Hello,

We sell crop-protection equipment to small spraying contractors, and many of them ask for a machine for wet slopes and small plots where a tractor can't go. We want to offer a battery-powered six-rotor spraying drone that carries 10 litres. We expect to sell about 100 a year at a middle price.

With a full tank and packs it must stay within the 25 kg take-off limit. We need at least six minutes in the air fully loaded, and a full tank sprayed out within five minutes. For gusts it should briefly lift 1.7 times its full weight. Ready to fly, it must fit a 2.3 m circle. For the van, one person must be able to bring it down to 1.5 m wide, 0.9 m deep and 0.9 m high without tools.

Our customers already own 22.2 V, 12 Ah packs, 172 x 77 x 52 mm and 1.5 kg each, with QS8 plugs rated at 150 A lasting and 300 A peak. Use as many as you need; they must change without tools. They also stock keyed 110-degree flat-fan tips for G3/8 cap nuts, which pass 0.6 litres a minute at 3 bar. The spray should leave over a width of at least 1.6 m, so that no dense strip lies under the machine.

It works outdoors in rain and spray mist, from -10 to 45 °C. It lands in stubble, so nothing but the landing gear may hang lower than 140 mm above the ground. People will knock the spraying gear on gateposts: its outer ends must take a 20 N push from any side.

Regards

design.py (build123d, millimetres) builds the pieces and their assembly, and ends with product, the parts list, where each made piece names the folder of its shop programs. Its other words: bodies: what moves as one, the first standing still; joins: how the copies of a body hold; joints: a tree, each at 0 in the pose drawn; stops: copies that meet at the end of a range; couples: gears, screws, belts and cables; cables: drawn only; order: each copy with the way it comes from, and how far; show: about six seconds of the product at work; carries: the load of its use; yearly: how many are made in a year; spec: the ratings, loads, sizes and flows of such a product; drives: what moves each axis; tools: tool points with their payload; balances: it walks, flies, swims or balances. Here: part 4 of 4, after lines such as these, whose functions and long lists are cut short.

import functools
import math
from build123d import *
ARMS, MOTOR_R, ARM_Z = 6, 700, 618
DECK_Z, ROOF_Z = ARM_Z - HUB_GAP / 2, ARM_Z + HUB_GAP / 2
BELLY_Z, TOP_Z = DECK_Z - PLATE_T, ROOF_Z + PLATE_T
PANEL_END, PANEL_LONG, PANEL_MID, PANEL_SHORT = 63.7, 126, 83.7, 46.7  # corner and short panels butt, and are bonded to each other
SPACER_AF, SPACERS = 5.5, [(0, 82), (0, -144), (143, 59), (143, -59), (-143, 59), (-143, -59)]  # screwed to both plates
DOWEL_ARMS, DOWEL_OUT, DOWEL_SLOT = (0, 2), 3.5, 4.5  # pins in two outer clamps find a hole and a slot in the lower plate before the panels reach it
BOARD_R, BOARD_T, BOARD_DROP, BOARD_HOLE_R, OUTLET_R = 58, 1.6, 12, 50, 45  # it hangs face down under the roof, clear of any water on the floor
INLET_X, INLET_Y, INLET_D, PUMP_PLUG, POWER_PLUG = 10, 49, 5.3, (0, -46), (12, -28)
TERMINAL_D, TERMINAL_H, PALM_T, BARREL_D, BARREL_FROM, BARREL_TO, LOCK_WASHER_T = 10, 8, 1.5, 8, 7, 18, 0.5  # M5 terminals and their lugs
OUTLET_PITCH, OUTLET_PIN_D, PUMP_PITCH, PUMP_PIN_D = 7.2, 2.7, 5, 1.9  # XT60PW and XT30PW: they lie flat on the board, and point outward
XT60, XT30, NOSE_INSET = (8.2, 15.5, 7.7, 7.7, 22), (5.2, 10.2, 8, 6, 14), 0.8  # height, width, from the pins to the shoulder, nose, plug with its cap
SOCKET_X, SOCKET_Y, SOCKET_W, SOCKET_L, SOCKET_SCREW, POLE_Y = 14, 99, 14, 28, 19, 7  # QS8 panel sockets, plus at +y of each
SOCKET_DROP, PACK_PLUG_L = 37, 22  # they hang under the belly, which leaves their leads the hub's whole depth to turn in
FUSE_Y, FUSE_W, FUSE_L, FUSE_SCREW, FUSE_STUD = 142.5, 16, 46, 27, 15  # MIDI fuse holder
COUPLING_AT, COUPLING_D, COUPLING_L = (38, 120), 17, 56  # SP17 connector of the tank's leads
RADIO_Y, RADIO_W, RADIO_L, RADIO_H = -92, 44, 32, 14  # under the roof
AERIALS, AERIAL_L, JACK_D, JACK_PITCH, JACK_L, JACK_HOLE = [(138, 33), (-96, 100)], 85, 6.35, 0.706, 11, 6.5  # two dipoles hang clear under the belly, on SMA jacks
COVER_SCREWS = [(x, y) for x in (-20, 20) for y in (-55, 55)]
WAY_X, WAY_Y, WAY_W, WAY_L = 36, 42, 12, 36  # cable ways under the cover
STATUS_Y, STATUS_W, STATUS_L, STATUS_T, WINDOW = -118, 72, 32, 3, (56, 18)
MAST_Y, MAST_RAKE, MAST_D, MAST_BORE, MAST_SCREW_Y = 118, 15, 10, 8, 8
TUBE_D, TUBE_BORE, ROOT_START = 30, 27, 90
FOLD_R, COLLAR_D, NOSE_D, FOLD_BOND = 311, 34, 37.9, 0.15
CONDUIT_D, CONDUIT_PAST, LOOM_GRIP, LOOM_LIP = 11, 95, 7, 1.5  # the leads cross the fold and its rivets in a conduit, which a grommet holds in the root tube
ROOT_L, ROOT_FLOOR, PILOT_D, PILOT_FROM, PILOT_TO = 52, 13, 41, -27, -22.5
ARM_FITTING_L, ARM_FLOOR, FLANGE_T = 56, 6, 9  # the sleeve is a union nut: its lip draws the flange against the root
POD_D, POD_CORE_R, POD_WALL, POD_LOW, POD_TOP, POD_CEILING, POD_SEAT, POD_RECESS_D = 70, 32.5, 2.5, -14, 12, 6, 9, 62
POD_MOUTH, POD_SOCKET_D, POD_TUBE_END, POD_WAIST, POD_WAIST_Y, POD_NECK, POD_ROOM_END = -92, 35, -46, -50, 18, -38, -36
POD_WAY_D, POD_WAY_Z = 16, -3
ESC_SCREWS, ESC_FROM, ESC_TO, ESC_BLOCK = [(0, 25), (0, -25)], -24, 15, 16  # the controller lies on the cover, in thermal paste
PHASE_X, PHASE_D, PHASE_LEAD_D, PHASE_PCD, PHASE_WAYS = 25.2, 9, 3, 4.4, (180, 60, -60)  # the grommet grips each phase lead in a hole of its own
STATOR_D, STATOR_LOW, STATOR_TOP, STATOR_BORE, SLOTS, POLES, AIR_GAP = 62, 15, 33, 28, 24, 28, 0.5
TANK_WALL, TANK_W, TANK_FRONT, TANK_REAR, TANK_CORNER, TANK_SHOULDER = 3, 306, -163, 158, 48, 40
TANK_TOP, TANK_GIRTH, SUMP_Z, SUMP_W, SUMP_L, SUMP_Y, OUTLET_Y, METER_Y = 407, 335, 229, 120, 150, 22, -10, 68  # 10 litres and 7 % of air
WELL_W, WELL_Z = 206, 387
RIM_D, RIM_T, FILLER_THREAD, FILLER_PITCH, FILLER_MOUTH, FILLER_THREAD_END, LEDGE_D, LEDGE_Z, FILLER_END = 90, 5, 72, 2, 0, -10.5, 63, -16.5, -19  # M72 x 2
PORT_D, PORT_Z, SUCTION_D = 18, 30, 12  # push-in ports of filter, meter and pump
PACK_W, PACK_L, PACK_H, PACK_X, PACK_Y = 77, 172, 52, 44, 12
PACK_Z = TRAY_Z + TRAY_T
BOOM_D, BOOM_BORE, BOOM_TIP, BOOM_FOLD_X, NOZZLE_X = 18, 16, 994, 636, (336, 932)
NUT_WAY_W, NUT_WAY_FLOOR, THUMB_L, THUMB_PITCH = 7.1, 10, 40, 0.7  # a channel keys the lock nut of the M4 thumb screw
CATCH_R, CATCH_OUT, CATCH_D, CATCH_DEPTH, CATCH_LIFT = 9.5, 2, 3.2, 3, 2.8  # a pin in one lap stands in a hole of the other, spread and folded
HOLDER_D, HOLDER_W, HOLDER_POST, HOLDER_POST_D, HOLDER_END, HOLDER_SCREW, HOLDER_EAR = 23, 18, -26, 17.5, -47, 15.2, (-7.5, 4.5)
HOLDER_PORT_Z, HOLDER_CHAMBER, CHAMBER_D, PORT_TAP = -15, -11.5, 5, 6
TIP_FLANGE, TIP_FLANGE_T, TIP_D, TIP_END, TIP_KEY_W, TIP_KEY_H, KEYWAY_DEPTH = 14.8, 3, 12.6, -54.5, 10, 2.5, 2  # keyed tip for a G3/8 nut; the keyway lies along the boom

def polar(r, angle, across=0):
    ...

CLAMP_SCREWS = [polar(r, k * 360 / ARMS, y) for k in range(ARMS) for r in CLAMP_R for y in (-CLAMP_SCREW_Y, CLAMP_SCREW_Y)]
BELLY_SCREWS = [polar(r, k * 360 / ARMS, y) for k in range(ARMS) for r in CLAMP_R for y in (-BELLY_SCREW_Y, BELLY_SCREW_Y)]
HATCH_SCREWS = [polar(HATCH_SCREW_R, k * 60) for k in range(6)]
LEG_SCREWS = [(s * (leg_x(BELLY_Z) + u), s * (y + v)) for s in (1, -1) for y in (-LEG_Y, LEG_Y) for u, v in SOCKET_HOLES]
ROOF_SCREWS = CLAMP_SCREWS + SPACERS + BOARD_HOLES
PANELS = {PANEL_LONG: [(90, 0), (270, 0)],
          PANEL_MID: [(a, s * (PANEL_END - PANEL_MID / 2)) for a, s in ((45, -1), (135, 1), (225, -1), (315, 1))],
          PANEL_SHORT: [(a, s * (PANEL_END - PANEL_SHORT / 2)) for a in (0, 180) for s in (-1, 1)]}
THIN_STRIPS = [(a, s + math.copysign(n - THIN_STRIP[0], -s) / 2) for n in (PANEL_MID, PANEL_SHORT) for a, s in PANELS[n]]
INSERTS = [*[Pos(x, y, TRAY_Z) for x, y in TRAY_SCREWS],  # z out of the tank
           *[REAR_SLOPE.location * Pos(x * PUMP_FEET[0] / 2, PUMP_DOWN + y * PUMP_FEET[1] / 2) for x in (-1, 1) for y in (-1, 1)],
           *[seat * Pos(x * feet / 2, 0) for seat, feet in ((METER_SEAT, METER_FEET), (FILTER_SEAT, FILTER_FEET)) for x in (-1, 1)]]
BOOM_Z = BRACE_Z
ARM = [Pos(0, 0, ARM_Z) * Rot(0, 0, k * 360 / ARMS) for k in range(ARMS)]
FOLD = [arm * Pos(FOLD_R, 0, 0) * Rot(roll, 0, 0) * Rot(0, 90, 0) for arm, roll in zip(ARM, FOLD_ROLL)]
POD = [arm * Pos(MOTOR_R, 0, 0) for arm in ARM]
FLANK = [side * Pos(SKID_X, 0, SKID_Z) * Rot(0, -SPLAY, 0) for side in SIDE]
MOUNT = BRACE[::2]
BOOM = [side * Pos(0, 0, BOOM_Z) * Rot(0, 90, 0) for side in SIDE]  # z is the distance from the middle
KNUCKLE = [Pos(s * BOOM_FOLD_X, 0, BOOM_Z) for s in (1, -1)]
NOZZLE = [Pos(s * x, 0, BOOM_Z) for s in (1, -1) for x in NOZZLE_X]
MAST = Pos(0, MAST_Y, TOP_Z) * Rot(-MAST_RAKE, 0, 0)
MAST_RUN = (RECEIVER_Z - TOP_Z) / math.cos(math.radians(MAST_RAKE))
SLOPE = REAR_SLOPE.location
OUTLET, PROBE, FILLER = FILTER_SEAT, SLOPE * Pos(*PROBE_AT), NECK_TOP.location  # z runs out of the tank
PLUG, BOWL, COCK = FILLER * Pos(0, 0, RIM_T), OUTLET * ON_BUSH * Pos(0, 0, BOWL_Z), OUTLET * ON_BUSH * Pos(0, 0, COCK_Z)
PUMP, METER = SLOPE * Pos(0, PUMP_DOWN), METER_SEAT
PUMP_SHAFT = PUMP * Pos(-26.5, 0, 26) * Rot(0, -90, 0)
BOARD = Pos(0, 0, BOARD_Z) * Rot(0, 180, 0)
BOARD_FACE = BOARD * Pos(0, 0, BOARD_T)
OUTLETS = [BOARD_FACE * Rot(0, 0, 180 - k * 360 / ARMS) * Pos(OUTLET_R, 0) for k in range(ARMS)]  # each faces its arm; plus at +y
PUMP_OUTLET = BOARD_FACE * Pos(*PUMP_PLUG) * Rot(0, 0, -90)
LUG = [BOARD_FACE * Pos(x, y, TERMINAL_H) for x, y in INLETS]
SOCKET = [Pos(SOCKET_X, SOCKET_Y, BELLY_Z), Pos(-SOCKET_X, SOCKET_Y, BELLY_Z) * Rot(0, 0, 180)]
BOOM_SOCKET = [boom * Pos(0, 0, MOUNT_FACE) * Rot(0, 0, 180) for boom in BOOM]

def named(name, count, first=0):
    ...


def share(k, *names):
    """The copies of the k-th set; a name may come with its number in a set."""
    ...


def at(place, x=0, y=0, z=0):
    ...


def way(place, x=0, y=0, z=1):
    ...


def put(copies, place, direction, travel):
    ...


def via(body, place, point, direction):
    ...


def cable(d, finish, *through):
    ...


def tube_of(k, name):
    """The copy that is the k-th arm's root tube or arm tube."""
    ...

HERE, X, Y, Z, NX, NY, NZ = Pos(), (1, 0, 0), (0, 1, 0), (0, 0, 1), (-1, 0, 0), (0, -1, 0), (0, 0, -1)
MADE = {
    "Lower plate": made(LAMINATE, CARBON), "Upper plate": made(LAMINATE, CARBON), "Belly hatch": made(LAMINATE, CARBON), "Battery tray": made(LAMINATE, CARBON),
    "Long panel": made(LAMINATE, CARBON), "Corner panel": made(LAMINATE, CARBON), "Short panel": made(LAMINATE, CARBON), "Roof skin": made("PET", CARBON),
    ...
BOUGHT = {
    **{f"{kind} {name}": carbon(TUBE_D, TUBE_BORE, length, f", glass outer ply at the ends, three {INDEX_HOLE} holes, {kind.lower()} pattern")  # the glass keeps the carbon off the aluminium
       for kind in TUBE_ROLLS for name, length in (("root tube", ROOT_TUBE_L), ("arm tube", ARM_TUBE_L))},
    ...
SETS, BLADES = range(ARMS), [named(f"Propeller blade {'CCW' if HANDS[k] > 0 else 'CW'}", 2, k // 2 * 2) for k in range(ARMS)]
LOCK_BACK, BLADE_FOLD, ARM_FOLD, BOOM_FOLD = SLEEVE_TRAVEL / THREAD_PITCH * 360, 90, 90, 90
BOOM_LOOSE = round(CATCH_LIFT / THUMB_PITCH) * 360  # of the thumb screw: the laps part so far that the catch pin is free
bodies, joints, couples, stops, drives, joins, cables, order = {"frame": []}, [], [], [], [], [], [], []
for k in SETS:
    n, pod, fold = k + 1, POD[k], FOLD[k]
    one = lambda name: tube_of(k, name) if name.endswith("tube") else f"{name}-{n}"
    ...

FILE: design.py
for k, s in enumerate((1, -1)):
    n = k + 1
    bodies[f"boom tip {n}"] = [f"Boom knuckle-{2 * n}", f"Outer boom tube-{n}", f"Hose elbow-{n}",
                               *share(2 * k + 1, "Nozzle holder", "Holder screw", "Nozzle seal", "Nozzle cap", "Spray tip", "Anti-drip valve", "Nozzle O-ring")]
    bodies[f"boom tip {n}"] += share(k, "Knuckle nut") if s > 0 else share(k, "Knuckle washer", "Knuckle wave washer")  # one tip has the lower lap, the other the upper
    bodies[f"thumb screw {n}"] = [f"Thumb screw-{n}"]
    inner, outer = named("Boom knuckle", 2, 2 * k)
    joints += [{"name": f"boom fold {n}", "type": "turn-slide", "on": "frame", "moves": f"boom tip {n}", "at": at(KNUCKLE[k]), "axis": [0, 0, s],
                "range": {"slide": [-CATCH_LIFT, 0], "turn": [0, BOOM_FOLD]}, "after": {f"boom lock {n}": BOOM_LOOSE, f"boom fold {n}.slide": -CATCH_LIFT},
                "holds_by": share(k, "Thumb screw", "Knuckle wave washer")},  # they keep the laps shut on the catch pin
               {"name": f"boom lock {n}", "type": "screw", "on": f"boom tip {n}" if s > 0 else "frame", "moves": f"thumb screw {n}", "at": at(KNUCKLE[k]), "axis": [0, 0, 1],
                "pitch": THUMB_PITCH, "range": [0, 25 * 360], "comes_out": True}]
    stops += [{"joint": f"boom fold {n}.slide", "at": 0, "between": [inner, outer]}, {"joint": f"boom fold {n}.slide", "at": -CATCH_LIFT, "between": share(k, "Thumb screw", "Knuckle wave washer")}]
    joins += [[f"Catch pin-{n}", inner, "press"], [f"Knuckle nut-{n}", outer if s > 0 else inner, "glue"]]
    joins += [[f"Boom socket-{n}", f"Inner boom tube-{n}", "clamp"], [f"Inner boom tube-{n}", f"Boom knuckle-{2 * n - 1}", "glue"], [f"Outer boom tube-{n}", f"Boom knuckle-{2 * n}", "glue"],
              [f"Nozzle holder-{2 * n - 1}", f"Inner boom tube-{n}", "clamp"], [f"Nozzle holder-{2 * n}", f"Outer boom tube-{n}", "clamp"]]
    joins.append([f"Battery plug-{n}", f"Battery socket-{n}", "press"])  # plugged in by hand, and held by its sprung contacts
    joins += [[f"{half}-{n}", brace, "clamp"] for half in ("Boom mount", "Mount cap") for brace in named("Brace tube", 2, 2 * k)]
    joins += [[f"Battery strap-{n}", other, "tie"] for other in ("Battery-1", "Battery-2", "Battery tray-1")]  # drawn tight and closed by hook and loop
for k in range(4):
    n = k + 1
    joins += [[f"Leg socket-{n}", f"Leg tube-{n}", "clamp"], [f"Tank clamp-{n}", f"Leg tube-{n}", "clamp"], [f"Skid tee-{n}", f"Leg tube-{n}", "glue"],
              [f"Skid tee-{n}", f"Skid tube-{k // 2 + 1}", "glue"], [f"Skid pad-{n}", f"Skid tube-{k // 2 + 1}", "press"]]
    joins += [[f"Brace tee-{2 * k + j + 1}", tube, "glue"] for j in (0, 1) for tube in (f"Brace tube-{n}", f"Leg tube-{k // 2 * 2 + j + 1}")]
joins += [[nut, "Upper plate-1" if k < len(COVER_SCREWS) else "Lower plate-1", "press"] for k, nut in enumerate(named("Press nut", len(COVER_SCREWS + HATCH_SCREWS)))]
joins += [[f"{a}-1", f"{b}-1", how] for a, b, how in (
    ("Pump socket", "Power board", "solder"), ("Pump plug", "Pump socket", "press"), ("Status panel", "Upper plate", "glue"), ("Mast tube", "Mast foot", "glue"), ("Receiver seat", "Mast tube", "glue"),
    ("Filler rim", "Tank", "weld"), ("Outlet bush", "Tank", "snap"), ("Probe bush", "Tank", "snap"), ("Vent valve", "Filler plug", "snap"),
    ("Strainer", "Filler rim", "rests"), ("Outlet filter", "Outlet bush", "snap"), ("Level probe", "Probe bush", "snap"))]
joins += [[f"{a}-1", f"{b}-1", "glue"] for a, b in (  # double-sided tape, which peels off for a change
    ("Roof skin", "Upper plate"), ("Status lamp", "Status panel"), ("Damping pad", "Upper plate"), ("Flight controller", "Damping pad"), ("Radio receiver", "Upper plate"), ("Satellite receiver", "Receiver seat"))]
joins += [join for n in (1, 2) for join in ([f"Power terminal-{n}", "Power board-1", "solder"], [f"Terminal boot-{n}", f"Power terminal-{n}", "press"])]
joins += [[pin, f"Lower clamp-{2 * k + 2}", "press"] for pin, k in zip(named("Plate pin", 2), DOWEL_ARMS)]
WALLS = [*[(f"Long panel-{k + 1}", a, share(k, ("Thick foam strip", 2))) for k, (a, _) in enumerate(PANELS[PANEL_LONG])],  # panel, direction of its side, its strips
         *[(panel, a, share(k, "Thin foam strip")) for k, (panel, (a, _)) in enumerate(zip(named("Corner panel", 4) + named("Short panel", 4), THIN_STRIPS))]]
joins += [[panel, other, "glue"] for panel, _, strips in WALLS for other in ("Upper plate-1", *strips)]
joins += [[insert, "Tank-1", "press"] for insert in named("Tank insert", len(INSERTS))]  # pressed in hot; their knurl is left off
bodies["filler plug"] = ["Filler plug-1", "Plug O-ring-1", "Vent valve-1"]
bodies["filter bowl"], bodies["cock"] = ["Filter bowl-1"], ["Outlet cock-1"]
joints += [{"name": "filler", "type": "screw", "on": "frame", "moves": "filler plug", "at": at(PLUG), "axis": way(PLUG), "pitch": FILLER_PITCH, "range": [0, 8 * 360], "comes_out": True},
           {"name": "filter", "type": "screw", "on": "frame", "moves": "filter bowl", "at": at(BOWL), "axis": way(BOWL), "pitch": 1.5, "range": [0, 5 * 360], "comes_out": True},
           {"name": "cock", "type": "hinge", "on": "frame", "moves": "cock", "at": at(COCK), "axis": way(COCK, *Y), "range": [0, 90], "holds_by": ["Outlet cock-1", "Outlet filter-1"]}]
bodies["pump rotor"] = ["Pump rotor-1"]
joints.append({"name": "pump", "type": "hinge", "on": "frame", "moves": "pump rotor", "at": at(PUMP_SHAFT), "axis": way(PUMP_SHAFT)})
drives.append({"joint": "pump", "by": ["Pump-1", "Pump rotor-1"], "rated": 0.14, "peak": 0.3, "speed": 21000})

# ---------------------------------------------------------------- order of assembly
order += [{"put": ["Upper plate-1"]}, put(named("Press nut", len(COVER_SCREWS)), HERE, NZ, 10),  # the hub is built from its roof down
          put(named("Upper clamp", 2 * ARMS), HERE, NZ, 20), put(named("Index pin", ARMS), HERE, NZ, 15), put([*named("Spacer", len(SPACERS)), *named("Board pillar", 4)], HERE, NZ, 10),
          put(named("Roof screw, thread lock", len(ROOF_SCREWS)), HERE, Z, 15), put("Roof skin-1", HERE, Z, 10), put("Status panel-1", HERE, Z, 10), put(["Status lamp-1", "Radio receiver-1"], HERE, NZ, 25),
          {"group": "power board", "steps": [{"put": ["Power board-1"]}, put([*named("Arm socket", ARMS), *named("Arm fuse", ARMS), "Pump socket-1", *named("Power terminal", 2)], BOARD, Z, 10)]},
          put("@power board", HERE, NZ, 40), put(named("Board screw, thread lock", 4), HERE, NZ, 40)]
for k in SETS:
    n, pod, fold = k + 1, POD[k], FOLD[k]
    one = lambda name: tube_of(k, name) if name.endswith("tube") else f"{name}-{n}"
    rivets = share(k, ("Collar rivet", 4))
    order += [
        {"group": f"bell {n}", "steps": [{"put": [one("Bell cap")]}, put(one("Motor shaft"), pod, Z, 45), put(one("Flux ring"), pod, NZ, 35), put(one("Rotor magnets"), pod, NZ, 35)]},
        {"group": f"motor {n}", "steps": [
            {"put": [one("Stator carrier")]}, put(share(k, "Lower bearing outer", "Lower bearing inner"), pod, NZ, 12), put(share(k, "Bearing spacer", "Bearing wave washer"), pod, Z, 25),
            put(share(k, "Upper bearing outer", "Upper bearing inner"), pod, Z, 10), put(one("Stator"), pod, Z, 25), put(f"@bell {n}", pod, Z, 35), put(one("Shaft washer"), pod, NZ, 10), put(one("Shaft screw, thread lock"), pod, NZ, 15)]},
        {"group": f"pod {n}", "steps": [
            {"put": [one("Pod base")]}, put(one("Pod bush"), pod, NX, 60), put(one("Grommet"), pod, Z, 15), put(f"@motor {n}", pod, Z, 20),
            put(share(k, ("Motor screw, thread lock", 4)), pod, NZ, 35),
            {"group": f"controller {n}", "steps": [{"put": [one("Pod cover")]}, put(one("Speed controller"), pod, Z, 10), put(share(k, ("Controller screw, thread lock", 2)), pod, NZ, 15)]},
            put(f"@controller {n}", pod, NZ, 25), put(share(k, ("Pod cover screw, locking patch", 3)), pod, NZ, 15)]},
        {"group": f"arm {n}", "steps": [
            {"put": [one("Root fitting")]}, put(one("Fold O-ring"), fold, NZ, 35), put(one("Arm fitting"), fold, Z, 15), put(one("Hinge pin"), fold, NY, 35),
            put(one("root tube"), fold, NZ, 45), put(one("Lock sleeve"), fold, Z, 90), put(one("arm tube"), fold, Z, 65), put(rivets[0::2], fold, Y, 10), put(rivets[1::2], fold, NY, 10),
            put(one("Loom grommet"), fold, NZ, 15),
            put(f"@pod {n}", pod, X, 55), put(one("Pod index screw, thread lock"), pod, NY, 15), put(share(k, ("Pod pinch screw, thread lock", 2)), pod, Z, 30)]},
        put(f"@arm {n}", HERE, NZ, 50)]
order += [put(named("Lower clamp", 2 * ARMS), HERE, NZ, 30), put(named("Clamp screw, thread lock", len(CLAMP_SCREWS)), HERE, NZ, 35),
          put(named("Plate pin", 2), HERE, NZ, 15),
          *[{"put": [plug], "path": [[round(9 * v, 3) for v in way(place, *X)], [0, 0, -40]]} for plug, place in zip(named("Arm plug", ARMS), OUTLETS)],  # their leads slide in the conduit
          {"put": ["Pump plug-1"], "path": [[0, -7, 0], [0, 0, -40]]},
          *[{"group": panel, "steps": [{"put": [panel]}, put(strips, Rot(0, 0, a), NX, 10)]} for panel, a, strips in WALLS],
          *[put(f"@{panel}", HERE, NZ, 50) for panel, _, _ in WALLS],  # a jig holds them square until their adhesive has set
          {"group": "belly", "steps": [
              {"put": ["Lower plate-1"]}, put(named("Press nut", len(HATCH_SCREWS), len(COVER_SCREWS)), HERE, Z, 10), put(named("Leg socket", 4), HERE, NZ, 20),
              put(named("Leg screw, thread lock", len(LEG_SCREWS)), HERE, Z, 20), put(named("Battery socket", 2), HERE, NZ, 20), put(named("Socket screw, thread lock", 4), HERE, Z, 20),
              put("Main fuse-1", HERE, Z, 20), put(named("Fuse screw, thread lock", 2), HERE, NZ, 20), put("Tank socket-1", HERE, NZ, 25), put("Socket nut-1", HERE, Z, 40),
              put(named("Aerial jack", 2), HERE, Z, 20), put(named("Aerial nut", 2), HERE, NZ, 15)]},
          put("@belly", HERE, NZ, 50), put(named("Belly screw, thread lock", len(SPACERS + BELLY_SCREWS)), HERE, NZ, 60),
          {"put": named("Cable lug", 2), "path": [[0, 0, -5], [0, -10, 0], [0, 0, -40]]},  # the main leads came with their sockets, and are made fast through the hatch
          put(named("Terminal washer", 2), HERE, NZ, 30), put(named("Terminal screw", 2), HERE, NZ, 40), put(named("Terminal boot", 2), HERE, NZ, 40),
          put("Belly hatch-1", HERE, NZ, 10), put(named("Hatch screw, thread lock", len(HATCH_SCREWS)), HERE, NZ, 20), put(named("Aerial", 2), HERE, NZ, 100),
          {"group": "mast", "steps": [{"put": ["Mast foot-1"]}, put("Mast tube-1", MAST, Z, 25), put("Receiver seat-1", MAST, Z, 20),
                                      put(["Satellite receiver-1", *named("Receiver lamp", 2)], HERE, Z, 10)]},
          put("@mast", HERE, Z, 10), put(named("Mast screw, thread lock", 2), HERE, NZ, 70),
          put("Damping pad-1", HERE, Z, 10), put("Flight controller-1", HERE, Z, 10), put("Cover gasket-1", HERE, Z, 25), put("Cover-1", HERE, Z, 30), put(named("Cover screw, thread lock", 4), HERE, Z, 45)]
for k, flank in enumerate(FLANK):
    n = k + 1
    for j in (2 * k, 2 * k + 1):
        order.append({"group": f"brace {j + 1}", "steps": [{"put": [f"Brace tube-{j + 1}"]}, put(f"Brace tee-{2 * j + 1}", flank, NY, 25), put(f"Brace tee-{2 * j + 2}", flank, Y, 25)]})
    order += [{"group": f"undercarriage {n}", "steps": [
        {"put": [f"Skid tube-{n}"]}, put(f"Skid tee-{2 * n - 1}", flank, NY, 220), put(f"Skid tee-{2 * n}", flank, Y, 220), put(f"Skid pad-{2 * n - 1}", flank, Y, 165),
        put(f"Skid pad-{2 * n}", flank, NY, 165), put(share(k, ("Leg tube", 2)), flank, Z, 35), put(f"@brace {2 * n}", flank, Z, 450), put(f"@brace {2 * n - 1}", flank, Z, 420),
        put(share(k, ("Tank clamp", 2)), flank, Z, 230), put(share(k, ("Clamp pinch screw, thread lock", 2)), flank, NY, 20)]},
        put(f"@undercarriage {n}", flank, NZ, 45), put(share(k, ("Socket pinch screw, thread lock", 2)), flank, NY, 15)]
order += [{"group": "tank", "steps": [
    {"put": ["Tank-1"]}, *[put(named("Tank insert", count, first), place, Z, 40) for place, count, first in ((HERE, 4, 0), (SLOPE, 4, 4), (METER, 4, 8))], put("Filler rim-1", FILLER, Z, 30),
    put("Probe bush-1", PROBE, Z, 15), put("Level probe-1", PROBE, Z, 20), put("Outlet bush-1", OUTLET, Z, 15), put(["Outlet filter-1", "Outlet cock-1"], OUTLET, Z, 15), put("Filter bowl-1", OUTLET, Z, 15),
    put("Flow meter-1", METER, Z, 15), put(named("Tank screw, thread lock", 4, 8), METER, Z, 60), put(["Pump-1", "Pump rotor-1"], SLOPE, Z, 15), put(named("Tank screw, thread lock", 4, 4), SLOPE, Z, 65),
    put("Battery tray-1", HERE, Z, 35), put(named("Tank screw, thread lock", 4), HERE, Z, 35), put("Strainer-1", FILLER, Z, 45),
    {"group": "plug", "steps": [{"put": ["Filler plug-1"]}, put("Plug O-ring-1", PLUG, NZ, 25), put("Vent valve-1", PLUG, Z, 30)]}, put("@plug", PLUG, Z, 30)]},
    put("@tank", HERE, NZ, 440), put(named("Lug spacer", 4), HERE, NZ, 25), put(named("Tank washer", 4), HERE, NZ, 15), put(named("Tank bolt, thread lock", 4), HERE, NZ, 45),
    put("Tank plug-1", HERE, NZ, 15)]
for k, (boom, mount, s) in enumerate(zip(BOOM, MOUNT, (1, -1))):
    n = k + 1
    for j in (2 * k, 2 * k + 1):
        order.append({"group": f"nozzle {j + 1}", "steps": [
            {"put": [f"Nozzle holder-{j + 1}"]}, {"group": f"valve {j + 1}", "steps": [{"put": share(j, "Anti-drip valve")}, put(share(j, "Nozzle O-ring"), HERE, NZ, 10)]},
            put(f"@valve {j + 1}", HERE, NZ, 25), *[put(share(j, name), HERE, NZ, 20) for name in ("Nozzle seal", "Spray tip", "Nozzle cap")]]})
    order += [{"group": f"boom tip {n}", "steps": [{"put": [f"Boom knuckle-{2 * n}"]}, put(f"Outer boom tube-{n}", boom, Z, 30), put(f"@nozzle {2 * n}", boom, Z, 85)]},
              {"group": f"boom {n}", "steps": [
                  {"put": [f"Boom mount-{n}"]}, put(f"Boom socket-{n}", boom, Z, 10), put(f"Boom screw, thread lock-{n}", boom, Z, 55), put(f"Inner boom tube-{n}", boom, Z, 40),
                  put(f"Boom pinch screw, thread lock-{n}", BOOM_SOCKET[k], NY, 20), put(f"@nozzle {2 * n - 1}", boom, Z, 305), put(f"Boom knuckle-{2 * n - 1}", boom, Z, 30), put(f"Catch pin-{n}", HERE, (0, 0, -s), 25),
                  put(f"@boom tip {n}", HERE, (0, 0, -s), 35), put(f"Knuckle nut-{n}", HERE, NZ, 15),
                  put(f"Knuckle washer-{n}", HERE, Z, 10), put(f"Knuckle wave washer-{n}", HERE, Z, 10), put(f"Thumb screw-{n}", HERE, Z, 45),
                  put(share(k, ("Holder screw", 2)), HERE, Z, 25), put(share(k, "Hose tee", "Hose elbow"), HERE, Y, 20)]},
              put(f"@boom {n}", mount, X, 30), put(f"Mount cap-{n}", mount, NX, 20), put(f"Mount screw, thread lock-{n}", mount, NX, 30)]
order += [{"put": named("Battery", 2), "path": [[0, 0, 35], [0, 280, 0]]}, {"put": named("Battery strap", 2), "in_place": "tied"}, put(named("Battery plug", 2), HERE, NZ, 15)]
for k in SETS:
    n, washers = k + 1, share(k, ("Blade washer", 4))
    order += [{"group": f"blade {n}{tag}", "steps": [{"put": [blade]}, put(bush, HERE, Z, 15)]} for tag, blade, bush in zip("ab", BLADES[k], share(k, ("Blade bush", 2)))]  # moulded in
    order += [{"group": f"propeller {n}", "steps": [{"put": [f"Propeller hub-{n}"]}, put(washers[0::2], HERE, Z, 15), *[put(f"@blade {n}{tag}", HERE, Z, 25) for tag in "ab"], put(washers[1::2], HERE, Z, 10),
                                                    put(share(k, ("Blade wave washer", 2)), HERE, Z, 10), put(f"Hub top plate-{n}", HERE, Z, 10), put(share(k, ("Pivot screw, thread lock", 2)), HERE, Z, 25)]},
              put(f"@propeller {n}", HERE, Z, 20), put(share(k, ("Propeller screw, thread lock", 4)), HERE, Z, 35)]

# ---------------------------------------------------------------- cables and hoses
# Rails: 44.4 V, 70 A hovering, from the two packs in series, through the QS8 anti-spark plugs (the isolator), the 150 A fuse and 8 AWG to the M5 terminals of the power board.
#        This path bears 150 A, and more in bursts. The flight controller allows 250 A in all for 1 s, for peak thrust, and then 150 A, for 10 s at most; one motor may take 55 A.
#        5 V, 2 A from the board's converter to the flight controller, which feeds the receivers, lamp, meter and probe.
# Motors 1 to 6: each has an 80 A speed controller in its pod, a 32 A fuse on the board, a 12 AWG pair from its XT60 outlet, a signal lead from the flight controller and three phase leads. No brakes, no encoders.
#        The leads are threaded from the hub outward, and plug into the speed controller. From the hub to past the fold they run in a corrugated conduit, NW 8.5, which slides in the outer tube.
#        The phase leads loop round the controller's room, so that the cover can hang 50 mm under the pod while they are plugged in.
# Pump: its own driver, on the board's fused 5 A outlet, with a signal lead from the flight controller. Its leads, the meter's and the probe's part at the tank plug.
# Sensors: satellite receiver and compass (lead in the mast), radio receiver, flow meter and level probe go to the flight controller; the board gives it voltage and current.
#        Each of the radio's two aerials has a coaxial lead to its jack.
# Stop: the remote disarms the motors and the pump; either battery plug cuts the supply.
# Signal, sensor and pump leads have several cores in one sheath; each is drawn as one cable, without its small plugs, and so is each arm's conduit
RED, DARK, HOSE, FC_Z = "red rubber", "black rubber", "clear", TOP_Z + 10
COIL_R, COIL_PITCH, COIL_QUARTERS = 8, 60, 15  # of the leads in an outer tube: 50 mm of slack
LOOP_Z, LOOP_RADII, PHASE_SOCKETS = -4.3, (20.5, 24, 27.5), (-12, -16, -20)  # of the phase leads, 65 to 90 mm long
RADIO_FACE = RADIO_Y + RADIO_L / 2


def fixed(point, direction, place=HERE):
    return via("frame", place, point, direction)


def from_controller(side, across):
    """From a socket of the flight controller down through the upper plate; side: 0, 90, 180 or 270."""
    place, wall, hole = Rot(0, 0, side), *((23, WAY_X) if side % 180 == 0 else (29, WAY_Y))
    return [fixed((wall, across, FC_Z), X, place), fixed((hole - 2, across, TOP_Z + 1), NZ, place), fixed((hole - 2, across, ROOF_Z + 1), NZ, place)]


def through_fold(body, arm, start, y=0, z=0):
    return [fixed((start, y, z), X, arm), fixed((FOLD_R - ROOT_FLOOR, y, z), X, arm), via(body, arm, (FOLD_R + ARM_FLOOR, y, z), X), via(body, arm, (FOLD_R + CONDUIT_PAST, y, z), X)]


def coil(body, arm, y, z):
    """Past the conduit the leads lie in a helix: the slack that a fold takes up, and that lets the pod's cover hang."""
    def spot(k):
        swell = math.sin(math.pi / 2 * min(1, k / 3, (COIL_QUARTERS - k) / 3)) ** 2
        return Vector(FOLD_R + CONDUIT_PAST + COIL_PITCH * k / 4, y, z) + Vector(0, *polar(COIL_R * swell, 90 * k))
    return [via(body, arm, spot(k), spot(k + 0.1) - spot(k - 0.1)) for k in range(1, COIL_QUARTERS + 1)]


def phase_lead(body, pod, hole, radius, socket):
    """Down through the grommet, and round the room's wall to the controller's far end."""
    x, y = polar(PHASE_PCD / 2, hole)
    return cable(PHASE_LEAD_D, DARK, *[via(body, pod, (PHASE_X + x, y, z), NZ) for z in (STATOR_LOW - 2.5, POD_CEILING - 1)],
                 *[via(body, pod, (*polar(radius, a), LOOP_Z), (*polar(1, a + 90), 0)) for a in (math.degrees((y + 10.5) / radius), 60, 97)], via(body, pod, (socket, ESC_BLOCK / 2, LOOP_Z), NY))


for k in SETS:
    arm, pod, body = ARM[k], POD[k], f"arm {k + 1}"
    run = lambda y, z: [*through_fold(body, arm, ROOT_START + 2, y, z), *coil(body, arm, y, z), via(body, pod, (POD_TUBE_END, y, z + POD_WAY_Z), X), via(body, pod, (ESC_FROM, y, z + POD_WAY_Z), X)]
    cables.append(cable(CONDUIT_D, "black plastic", *through_fold(body, arm, ROOT_START - LOOM_LIP - 1)))
    cables += [cable(4, finish, fixed((XT60[2] + XT60[4], s * OUTLET_PITCH / 2, XT60[0] / 2), X, OUTLETS[k]), *run(-s * 2.05, -0.3)) for finish, s in ((RED, 1), (DARK, -1))]
    side, across = ((0, 0), (0, 12), (180, -12), (180, 0), (180, 12), (0, -12))[k]
    cables.append(cable(2, "white plastic", *from_controller(side, across), fixed((56, 12 * (0, -1, 1)[k % 3], 14.5), X, arm), *run(0, 2.6)))
    cables += [phase_lead(body, pod, *lead) for lead in zip(PHASE_WAYS, LOOP_RADII, PHASE_SOCKETS)]
for s, socket, lug, finish in zip((1, -1), SOCKET, LUG[::-1], (DARK, RED)):
    cables += [cable(6, colour, fixed((s * PACK_X + 5 * pole, PACK_Y + PACK_L / 2, PACK_Z + 38), Y), fixed((s * PACK_X + 5 * pole, PACK_Y + PACK_L / 2 + 22, PACK_Z + 62), Z),
                     fixed((0, pole * POLE_Y, -SOCKET_DROP - PACK_PLUG_L), Z, socket)) for colour, pole in ((RED, 1), (DARK, -1))]
    cables.append(cable(6, finish, fixed((s * SOCKET_X, SOCKET_Y - POLE_Y, DECK_Z), Z), *[fixed((0, BARREL_TO + y, PALM_T / 2), NY, lug) for y in (6, 0)]))  # the front pole to its terminal
    cables.append(cable(6, DARK, *[fixed((s * SOCKET_X, SOCKET_Y + POLE_Y, DECK_Z + z), Z) for z in (0, 7)], fixed((s * SOCKET_X, (SOCKET_Y + POLE_Y + FUSE_Y) / 2, DECK_Z + 25.5), Y),
                        fixed((s * FUSE_STUD, FUSE_Y, DECK_Z + 7), NZ)))  # the series link, through the fuse


def to_socket(x, y):
    """Past the main leads and down into the tank socket."""
    return [fixed((25, 98, DECK_Z + 24 - 2 * y), (0.4, 1, 0.2)), fixed((COUPLING_AT[0] + x, COUPLING_AT[1] + y, BELLY_Z + 12), NZ)]


def coax(side, jack, clear):
    """From the radio round the board, under the arms' plugs and clear of their clamps, to an aerial's jack."""
    return cable(1.8, DARK, fixed((side * 17, RADIO_FACE, ROOF_Z - 9), Y), fixed((side * 17, RADIO_FACE + 8, ROOF_Z - 18), NZ), fixed((side * 30, RADIO_FACE + 8, DECK_Z + 9), (side, 0, 0)),
                 fixed((side * 69, -40, DECK_Z + 9), (side * 0.5, 1, 0)), fixed((side * 80, 0, DECK_Z + 9), Y), clear, fixed((*jack, DECK_Z + 6), NZ))


def to_tank(x, y):
    """From the tank plug down behind the tank."""
    x += COUPLING_AT[0]
    return [fixed((x, COUPLING_AT[1] + y, BELLY_Z - COUPLING_L), NZ), fixed((x, TANK_REAR + 12 + y, TANK_TOP), NZ), fixed((x, TANK_REAR + 12 + y, TANK_GIRTH + 10), NZ)]


cables += [
    cable(3, DARK, fixed((*POWER_PLUG, 5), Z, BOARD_FACE), fixed((-12, -42, DECK_Z + 9), NY), fixed((-12, -BOARD_R + 4, DECK_Z + 9), NY), fixed((-12, -BOARD_R - 8, DECK_Z + 21), Z),
          fixed((-2, -BOARD_R + 4, ROOF_Z - 7), Y), *[[b, p, [-v for v in d]] for b, p, d in from_controller(270, 0)[::-1]]),
    cable(2, DARK, *from_controller(270, 8), fixed((8, -56, ROOF_Z - 7), NY), fixed((8, RADIO_FACE, ROOF_Z - 7), NY)),
    cable(2, DARK, *from_controller(270, -8), fixed((-10, -54, ROOF_Z - 5), (-0.4, -1, 0)), fixed((-25.5, RADIO_Y + 8, ROOF_Z - 3), NY), fixed((-32, STATUS_Y + 8, ROOF_Z - 3), NY),
          fixed((-25, STATUS_Y, ROOF_Z - 3), X)),
    coax(1, AERIALS[0], fixed((100, 30, DECK_Z + 13), X)), coax(-1, AERIALS[1], fixed((-80, 60, DECK_Z + 13), (-0.2, 1, 0))),
    cable(2.5, DARK, *from_controller(90, 6), fixed((-6, 60, ROOF_Z - 3), Y), fixed((-6, 86, ROOF_Z - 3), Y), fixed((-5, MAST_Y - 12, ROOF_Z - 10), Y), fixed((0, 0, -3), Z, MAST), fixed((0, 0, MAST_RUN), Z, MAST)),
    cable(3.5, RED, fixed((XT30[2] + XT30[4], 0, XT30[0] / 2), X, PUMP_OUTLET), fixed((33, 0, 13.5), Z, PUMP_OUTLET), fixed((0, -67, DECK_Z + 2), Y), fixed((2, 40, DECK_Z + 3), Y),
          fixed((19, 72, DECK_Z + 7), (0.4, 1, 0.2)), *to_socket(-1, 2)),
    cable(3, DARK, *from_controller(90, -8), fixed((14, 66, ROOF_Z - 5), (0.3, 1, 0)), *to_socket(1, -2)),
    cable(3.5, RED, *to_tank(-2, -2), fixed((-10, -26, 44), (-0.3, 1, -0.6), PUMP), fixed((-14, -14.1, 40.1), (0, 1, -1), PUMP)),
    cable(2, DARK, *to_tank(2.5, -1), fixed((-4, -28, 44), (-0.3, 1, -0.6), PUMP), fixed((-7, -14.1, 40.1), (0, 1, -1), PUMP)),
    cable(2, DARK, *to_tank(2, 2), fixed((50, -20, 14), Y, PUMP), fixed((50, 36, 12), Y, PUMP), fixed((14, 0, 18), NX, PROBE), fixed((0, 0, 8), NZ, PROBE)),
    cable(2, DARK, *to_tank(-1, 2.5), fixed((53, -20, 14), Y, PUMP), fixed((50, 70, 14), Y, PUMP), fixed((34, -10, 30), Z, METER), fixed((17, -8, PORT_Z + 24), NX, METER), fixed((0, -8, PORT_Z + 10), NZ, METER)),
    cable(SUCTION_D, HOSE, fixed((0, -30, PORT_Z), NY, OUTLET), fixed((0, 22, PORT_Z), NY, METER)),
    cable(SUCTION_D, HOSE, fixed((0, -22, PORT_Z), NY, METER), fixed((20, 28, 36), NY, PUMP))]
HOSE_Y = HOLDER_W / 2 + 12
for k, s in enumerate((1, -1)):
    tip, low = f"boom tip {k + 1}", BOOM_Z + HOLDER_PORT_Z
    cables += [cable(8, HOSE, fixed((20 + 13 * s, 0, 56), (s, 0, 0), PUMP), fixed((s * 70, 35, 45), (s, 0.9, -0.7), PUMP),  # clear of the pump's rotor
                     fixed((s * 215, HOSE_Y, low - 1), (s, 0, 0)), fixed((s * (NOZZLE_X[0] - 13), HOSE_Y, low), (s, 0, 0))),
               cable(8, HOSE, fixed((s * (NOZZLE_X[0] + 13), HOSE_Y, low), (s, 0, 0)), fixed((s * (BOOM_FOLD_X - 90), HOSE_Y, low), (s, 0, 0)),
                     via(tip, HERE, (s * (BOOM_FOLD_X + 90), HOSE_Y, low), (s, 0, 0)), via(tip, HERE, (s * (NOZZLE_X[1] - 13), HOSE_Y, low), (s, 0, 0)))]


def each(name, value, count=ARMS):
    return {name.format(k + 1): value for k in range(count)}


product = {
    "name": "Agricultural spraying hexacopter drone, 10 litres",
    "yearly": 100,
    "pieces": {**{name: {"folder": name.lower().replace(" ", "_"), **piece} for name, piece in MADE.items()}, **BOUGHT},
    "bodies": bodies, "joins": joins, "joints": joints, "couples": couples, "stops": stops, "drives": drives, "cables": cables, "order": order,
    "balances": True,
    "tools": [{"on": "Tank-1", "at": [0, 0, WELL_Z - TANK_WALL], "payload_kg": 10}],
    "carries": [{"on": ["Tank-1"], "newtons": 98}],
    "show": [{"move": {**each("rotor {}", 1800), "pump": 1440}, "seconds": 2.5, "steady": True},
             {"move": {**each("lock {}.turn", LOCK_BACK), **each("blade {}a", BLADE_FOLD), **each("blade {}b", -BLADE_FOLD), **each("boom lock {}", BOOM_LOOSE, 2)}, "seconds": 1},
             {"move": each("boom fold {}.slide", -CATCH_LIFT, 2), "seconds": 0.2},
             {"move": {**each("fold {}", ARM_FOLD), **each("boom fold {}.turn", BOOM_FOLD, 2)}, "seconds": 1.2},
             {"move": {**each("fold {}", 0), **each("boom fold {}.turn", 0, 2)}, "seconds": 1},
             {"move": each("boom fold {}.slide", 0, 2), "seconds": 0.2},
             {"move": {**each("lock {}.turn", 0), **each("blade {}a", 0), **each("blade {}b", 0), **each("boom lock {}", 0, 2)}, "seconds": 0.8}],
    "spec": {"grams": 14470,
             "volts": 44.4, "watts": 3100, "run_hours": 0.12, "use": "outdoor, wet", "celsius": [-10, 45], "rpm": 3400,  # a loaded hover
             "loads": [{"on": "Pod base-1", "newtons": 110, "way": [0, 0, 1], "at": at(POD[0], z=POD_TOP)}],  # a rotor's peak thrust
             "flows": [{"of": "water", "bar": 0.02, "in": [0, 0, TANK_GIRTH], "out": at(OUTLET, 0, -28, PORT_Z), "open": {"cock": 0}, "shut": {"cock": 90}, "bore": 7},
                       {"of": "water", "bar": 4, "in": at(NOZZLE[0], -11, HOSE_Y, HOLDER_PORT_Z), "out": at(NOZZLE[0], z=TIP_END + 1.5), "bore": 1}]},
}
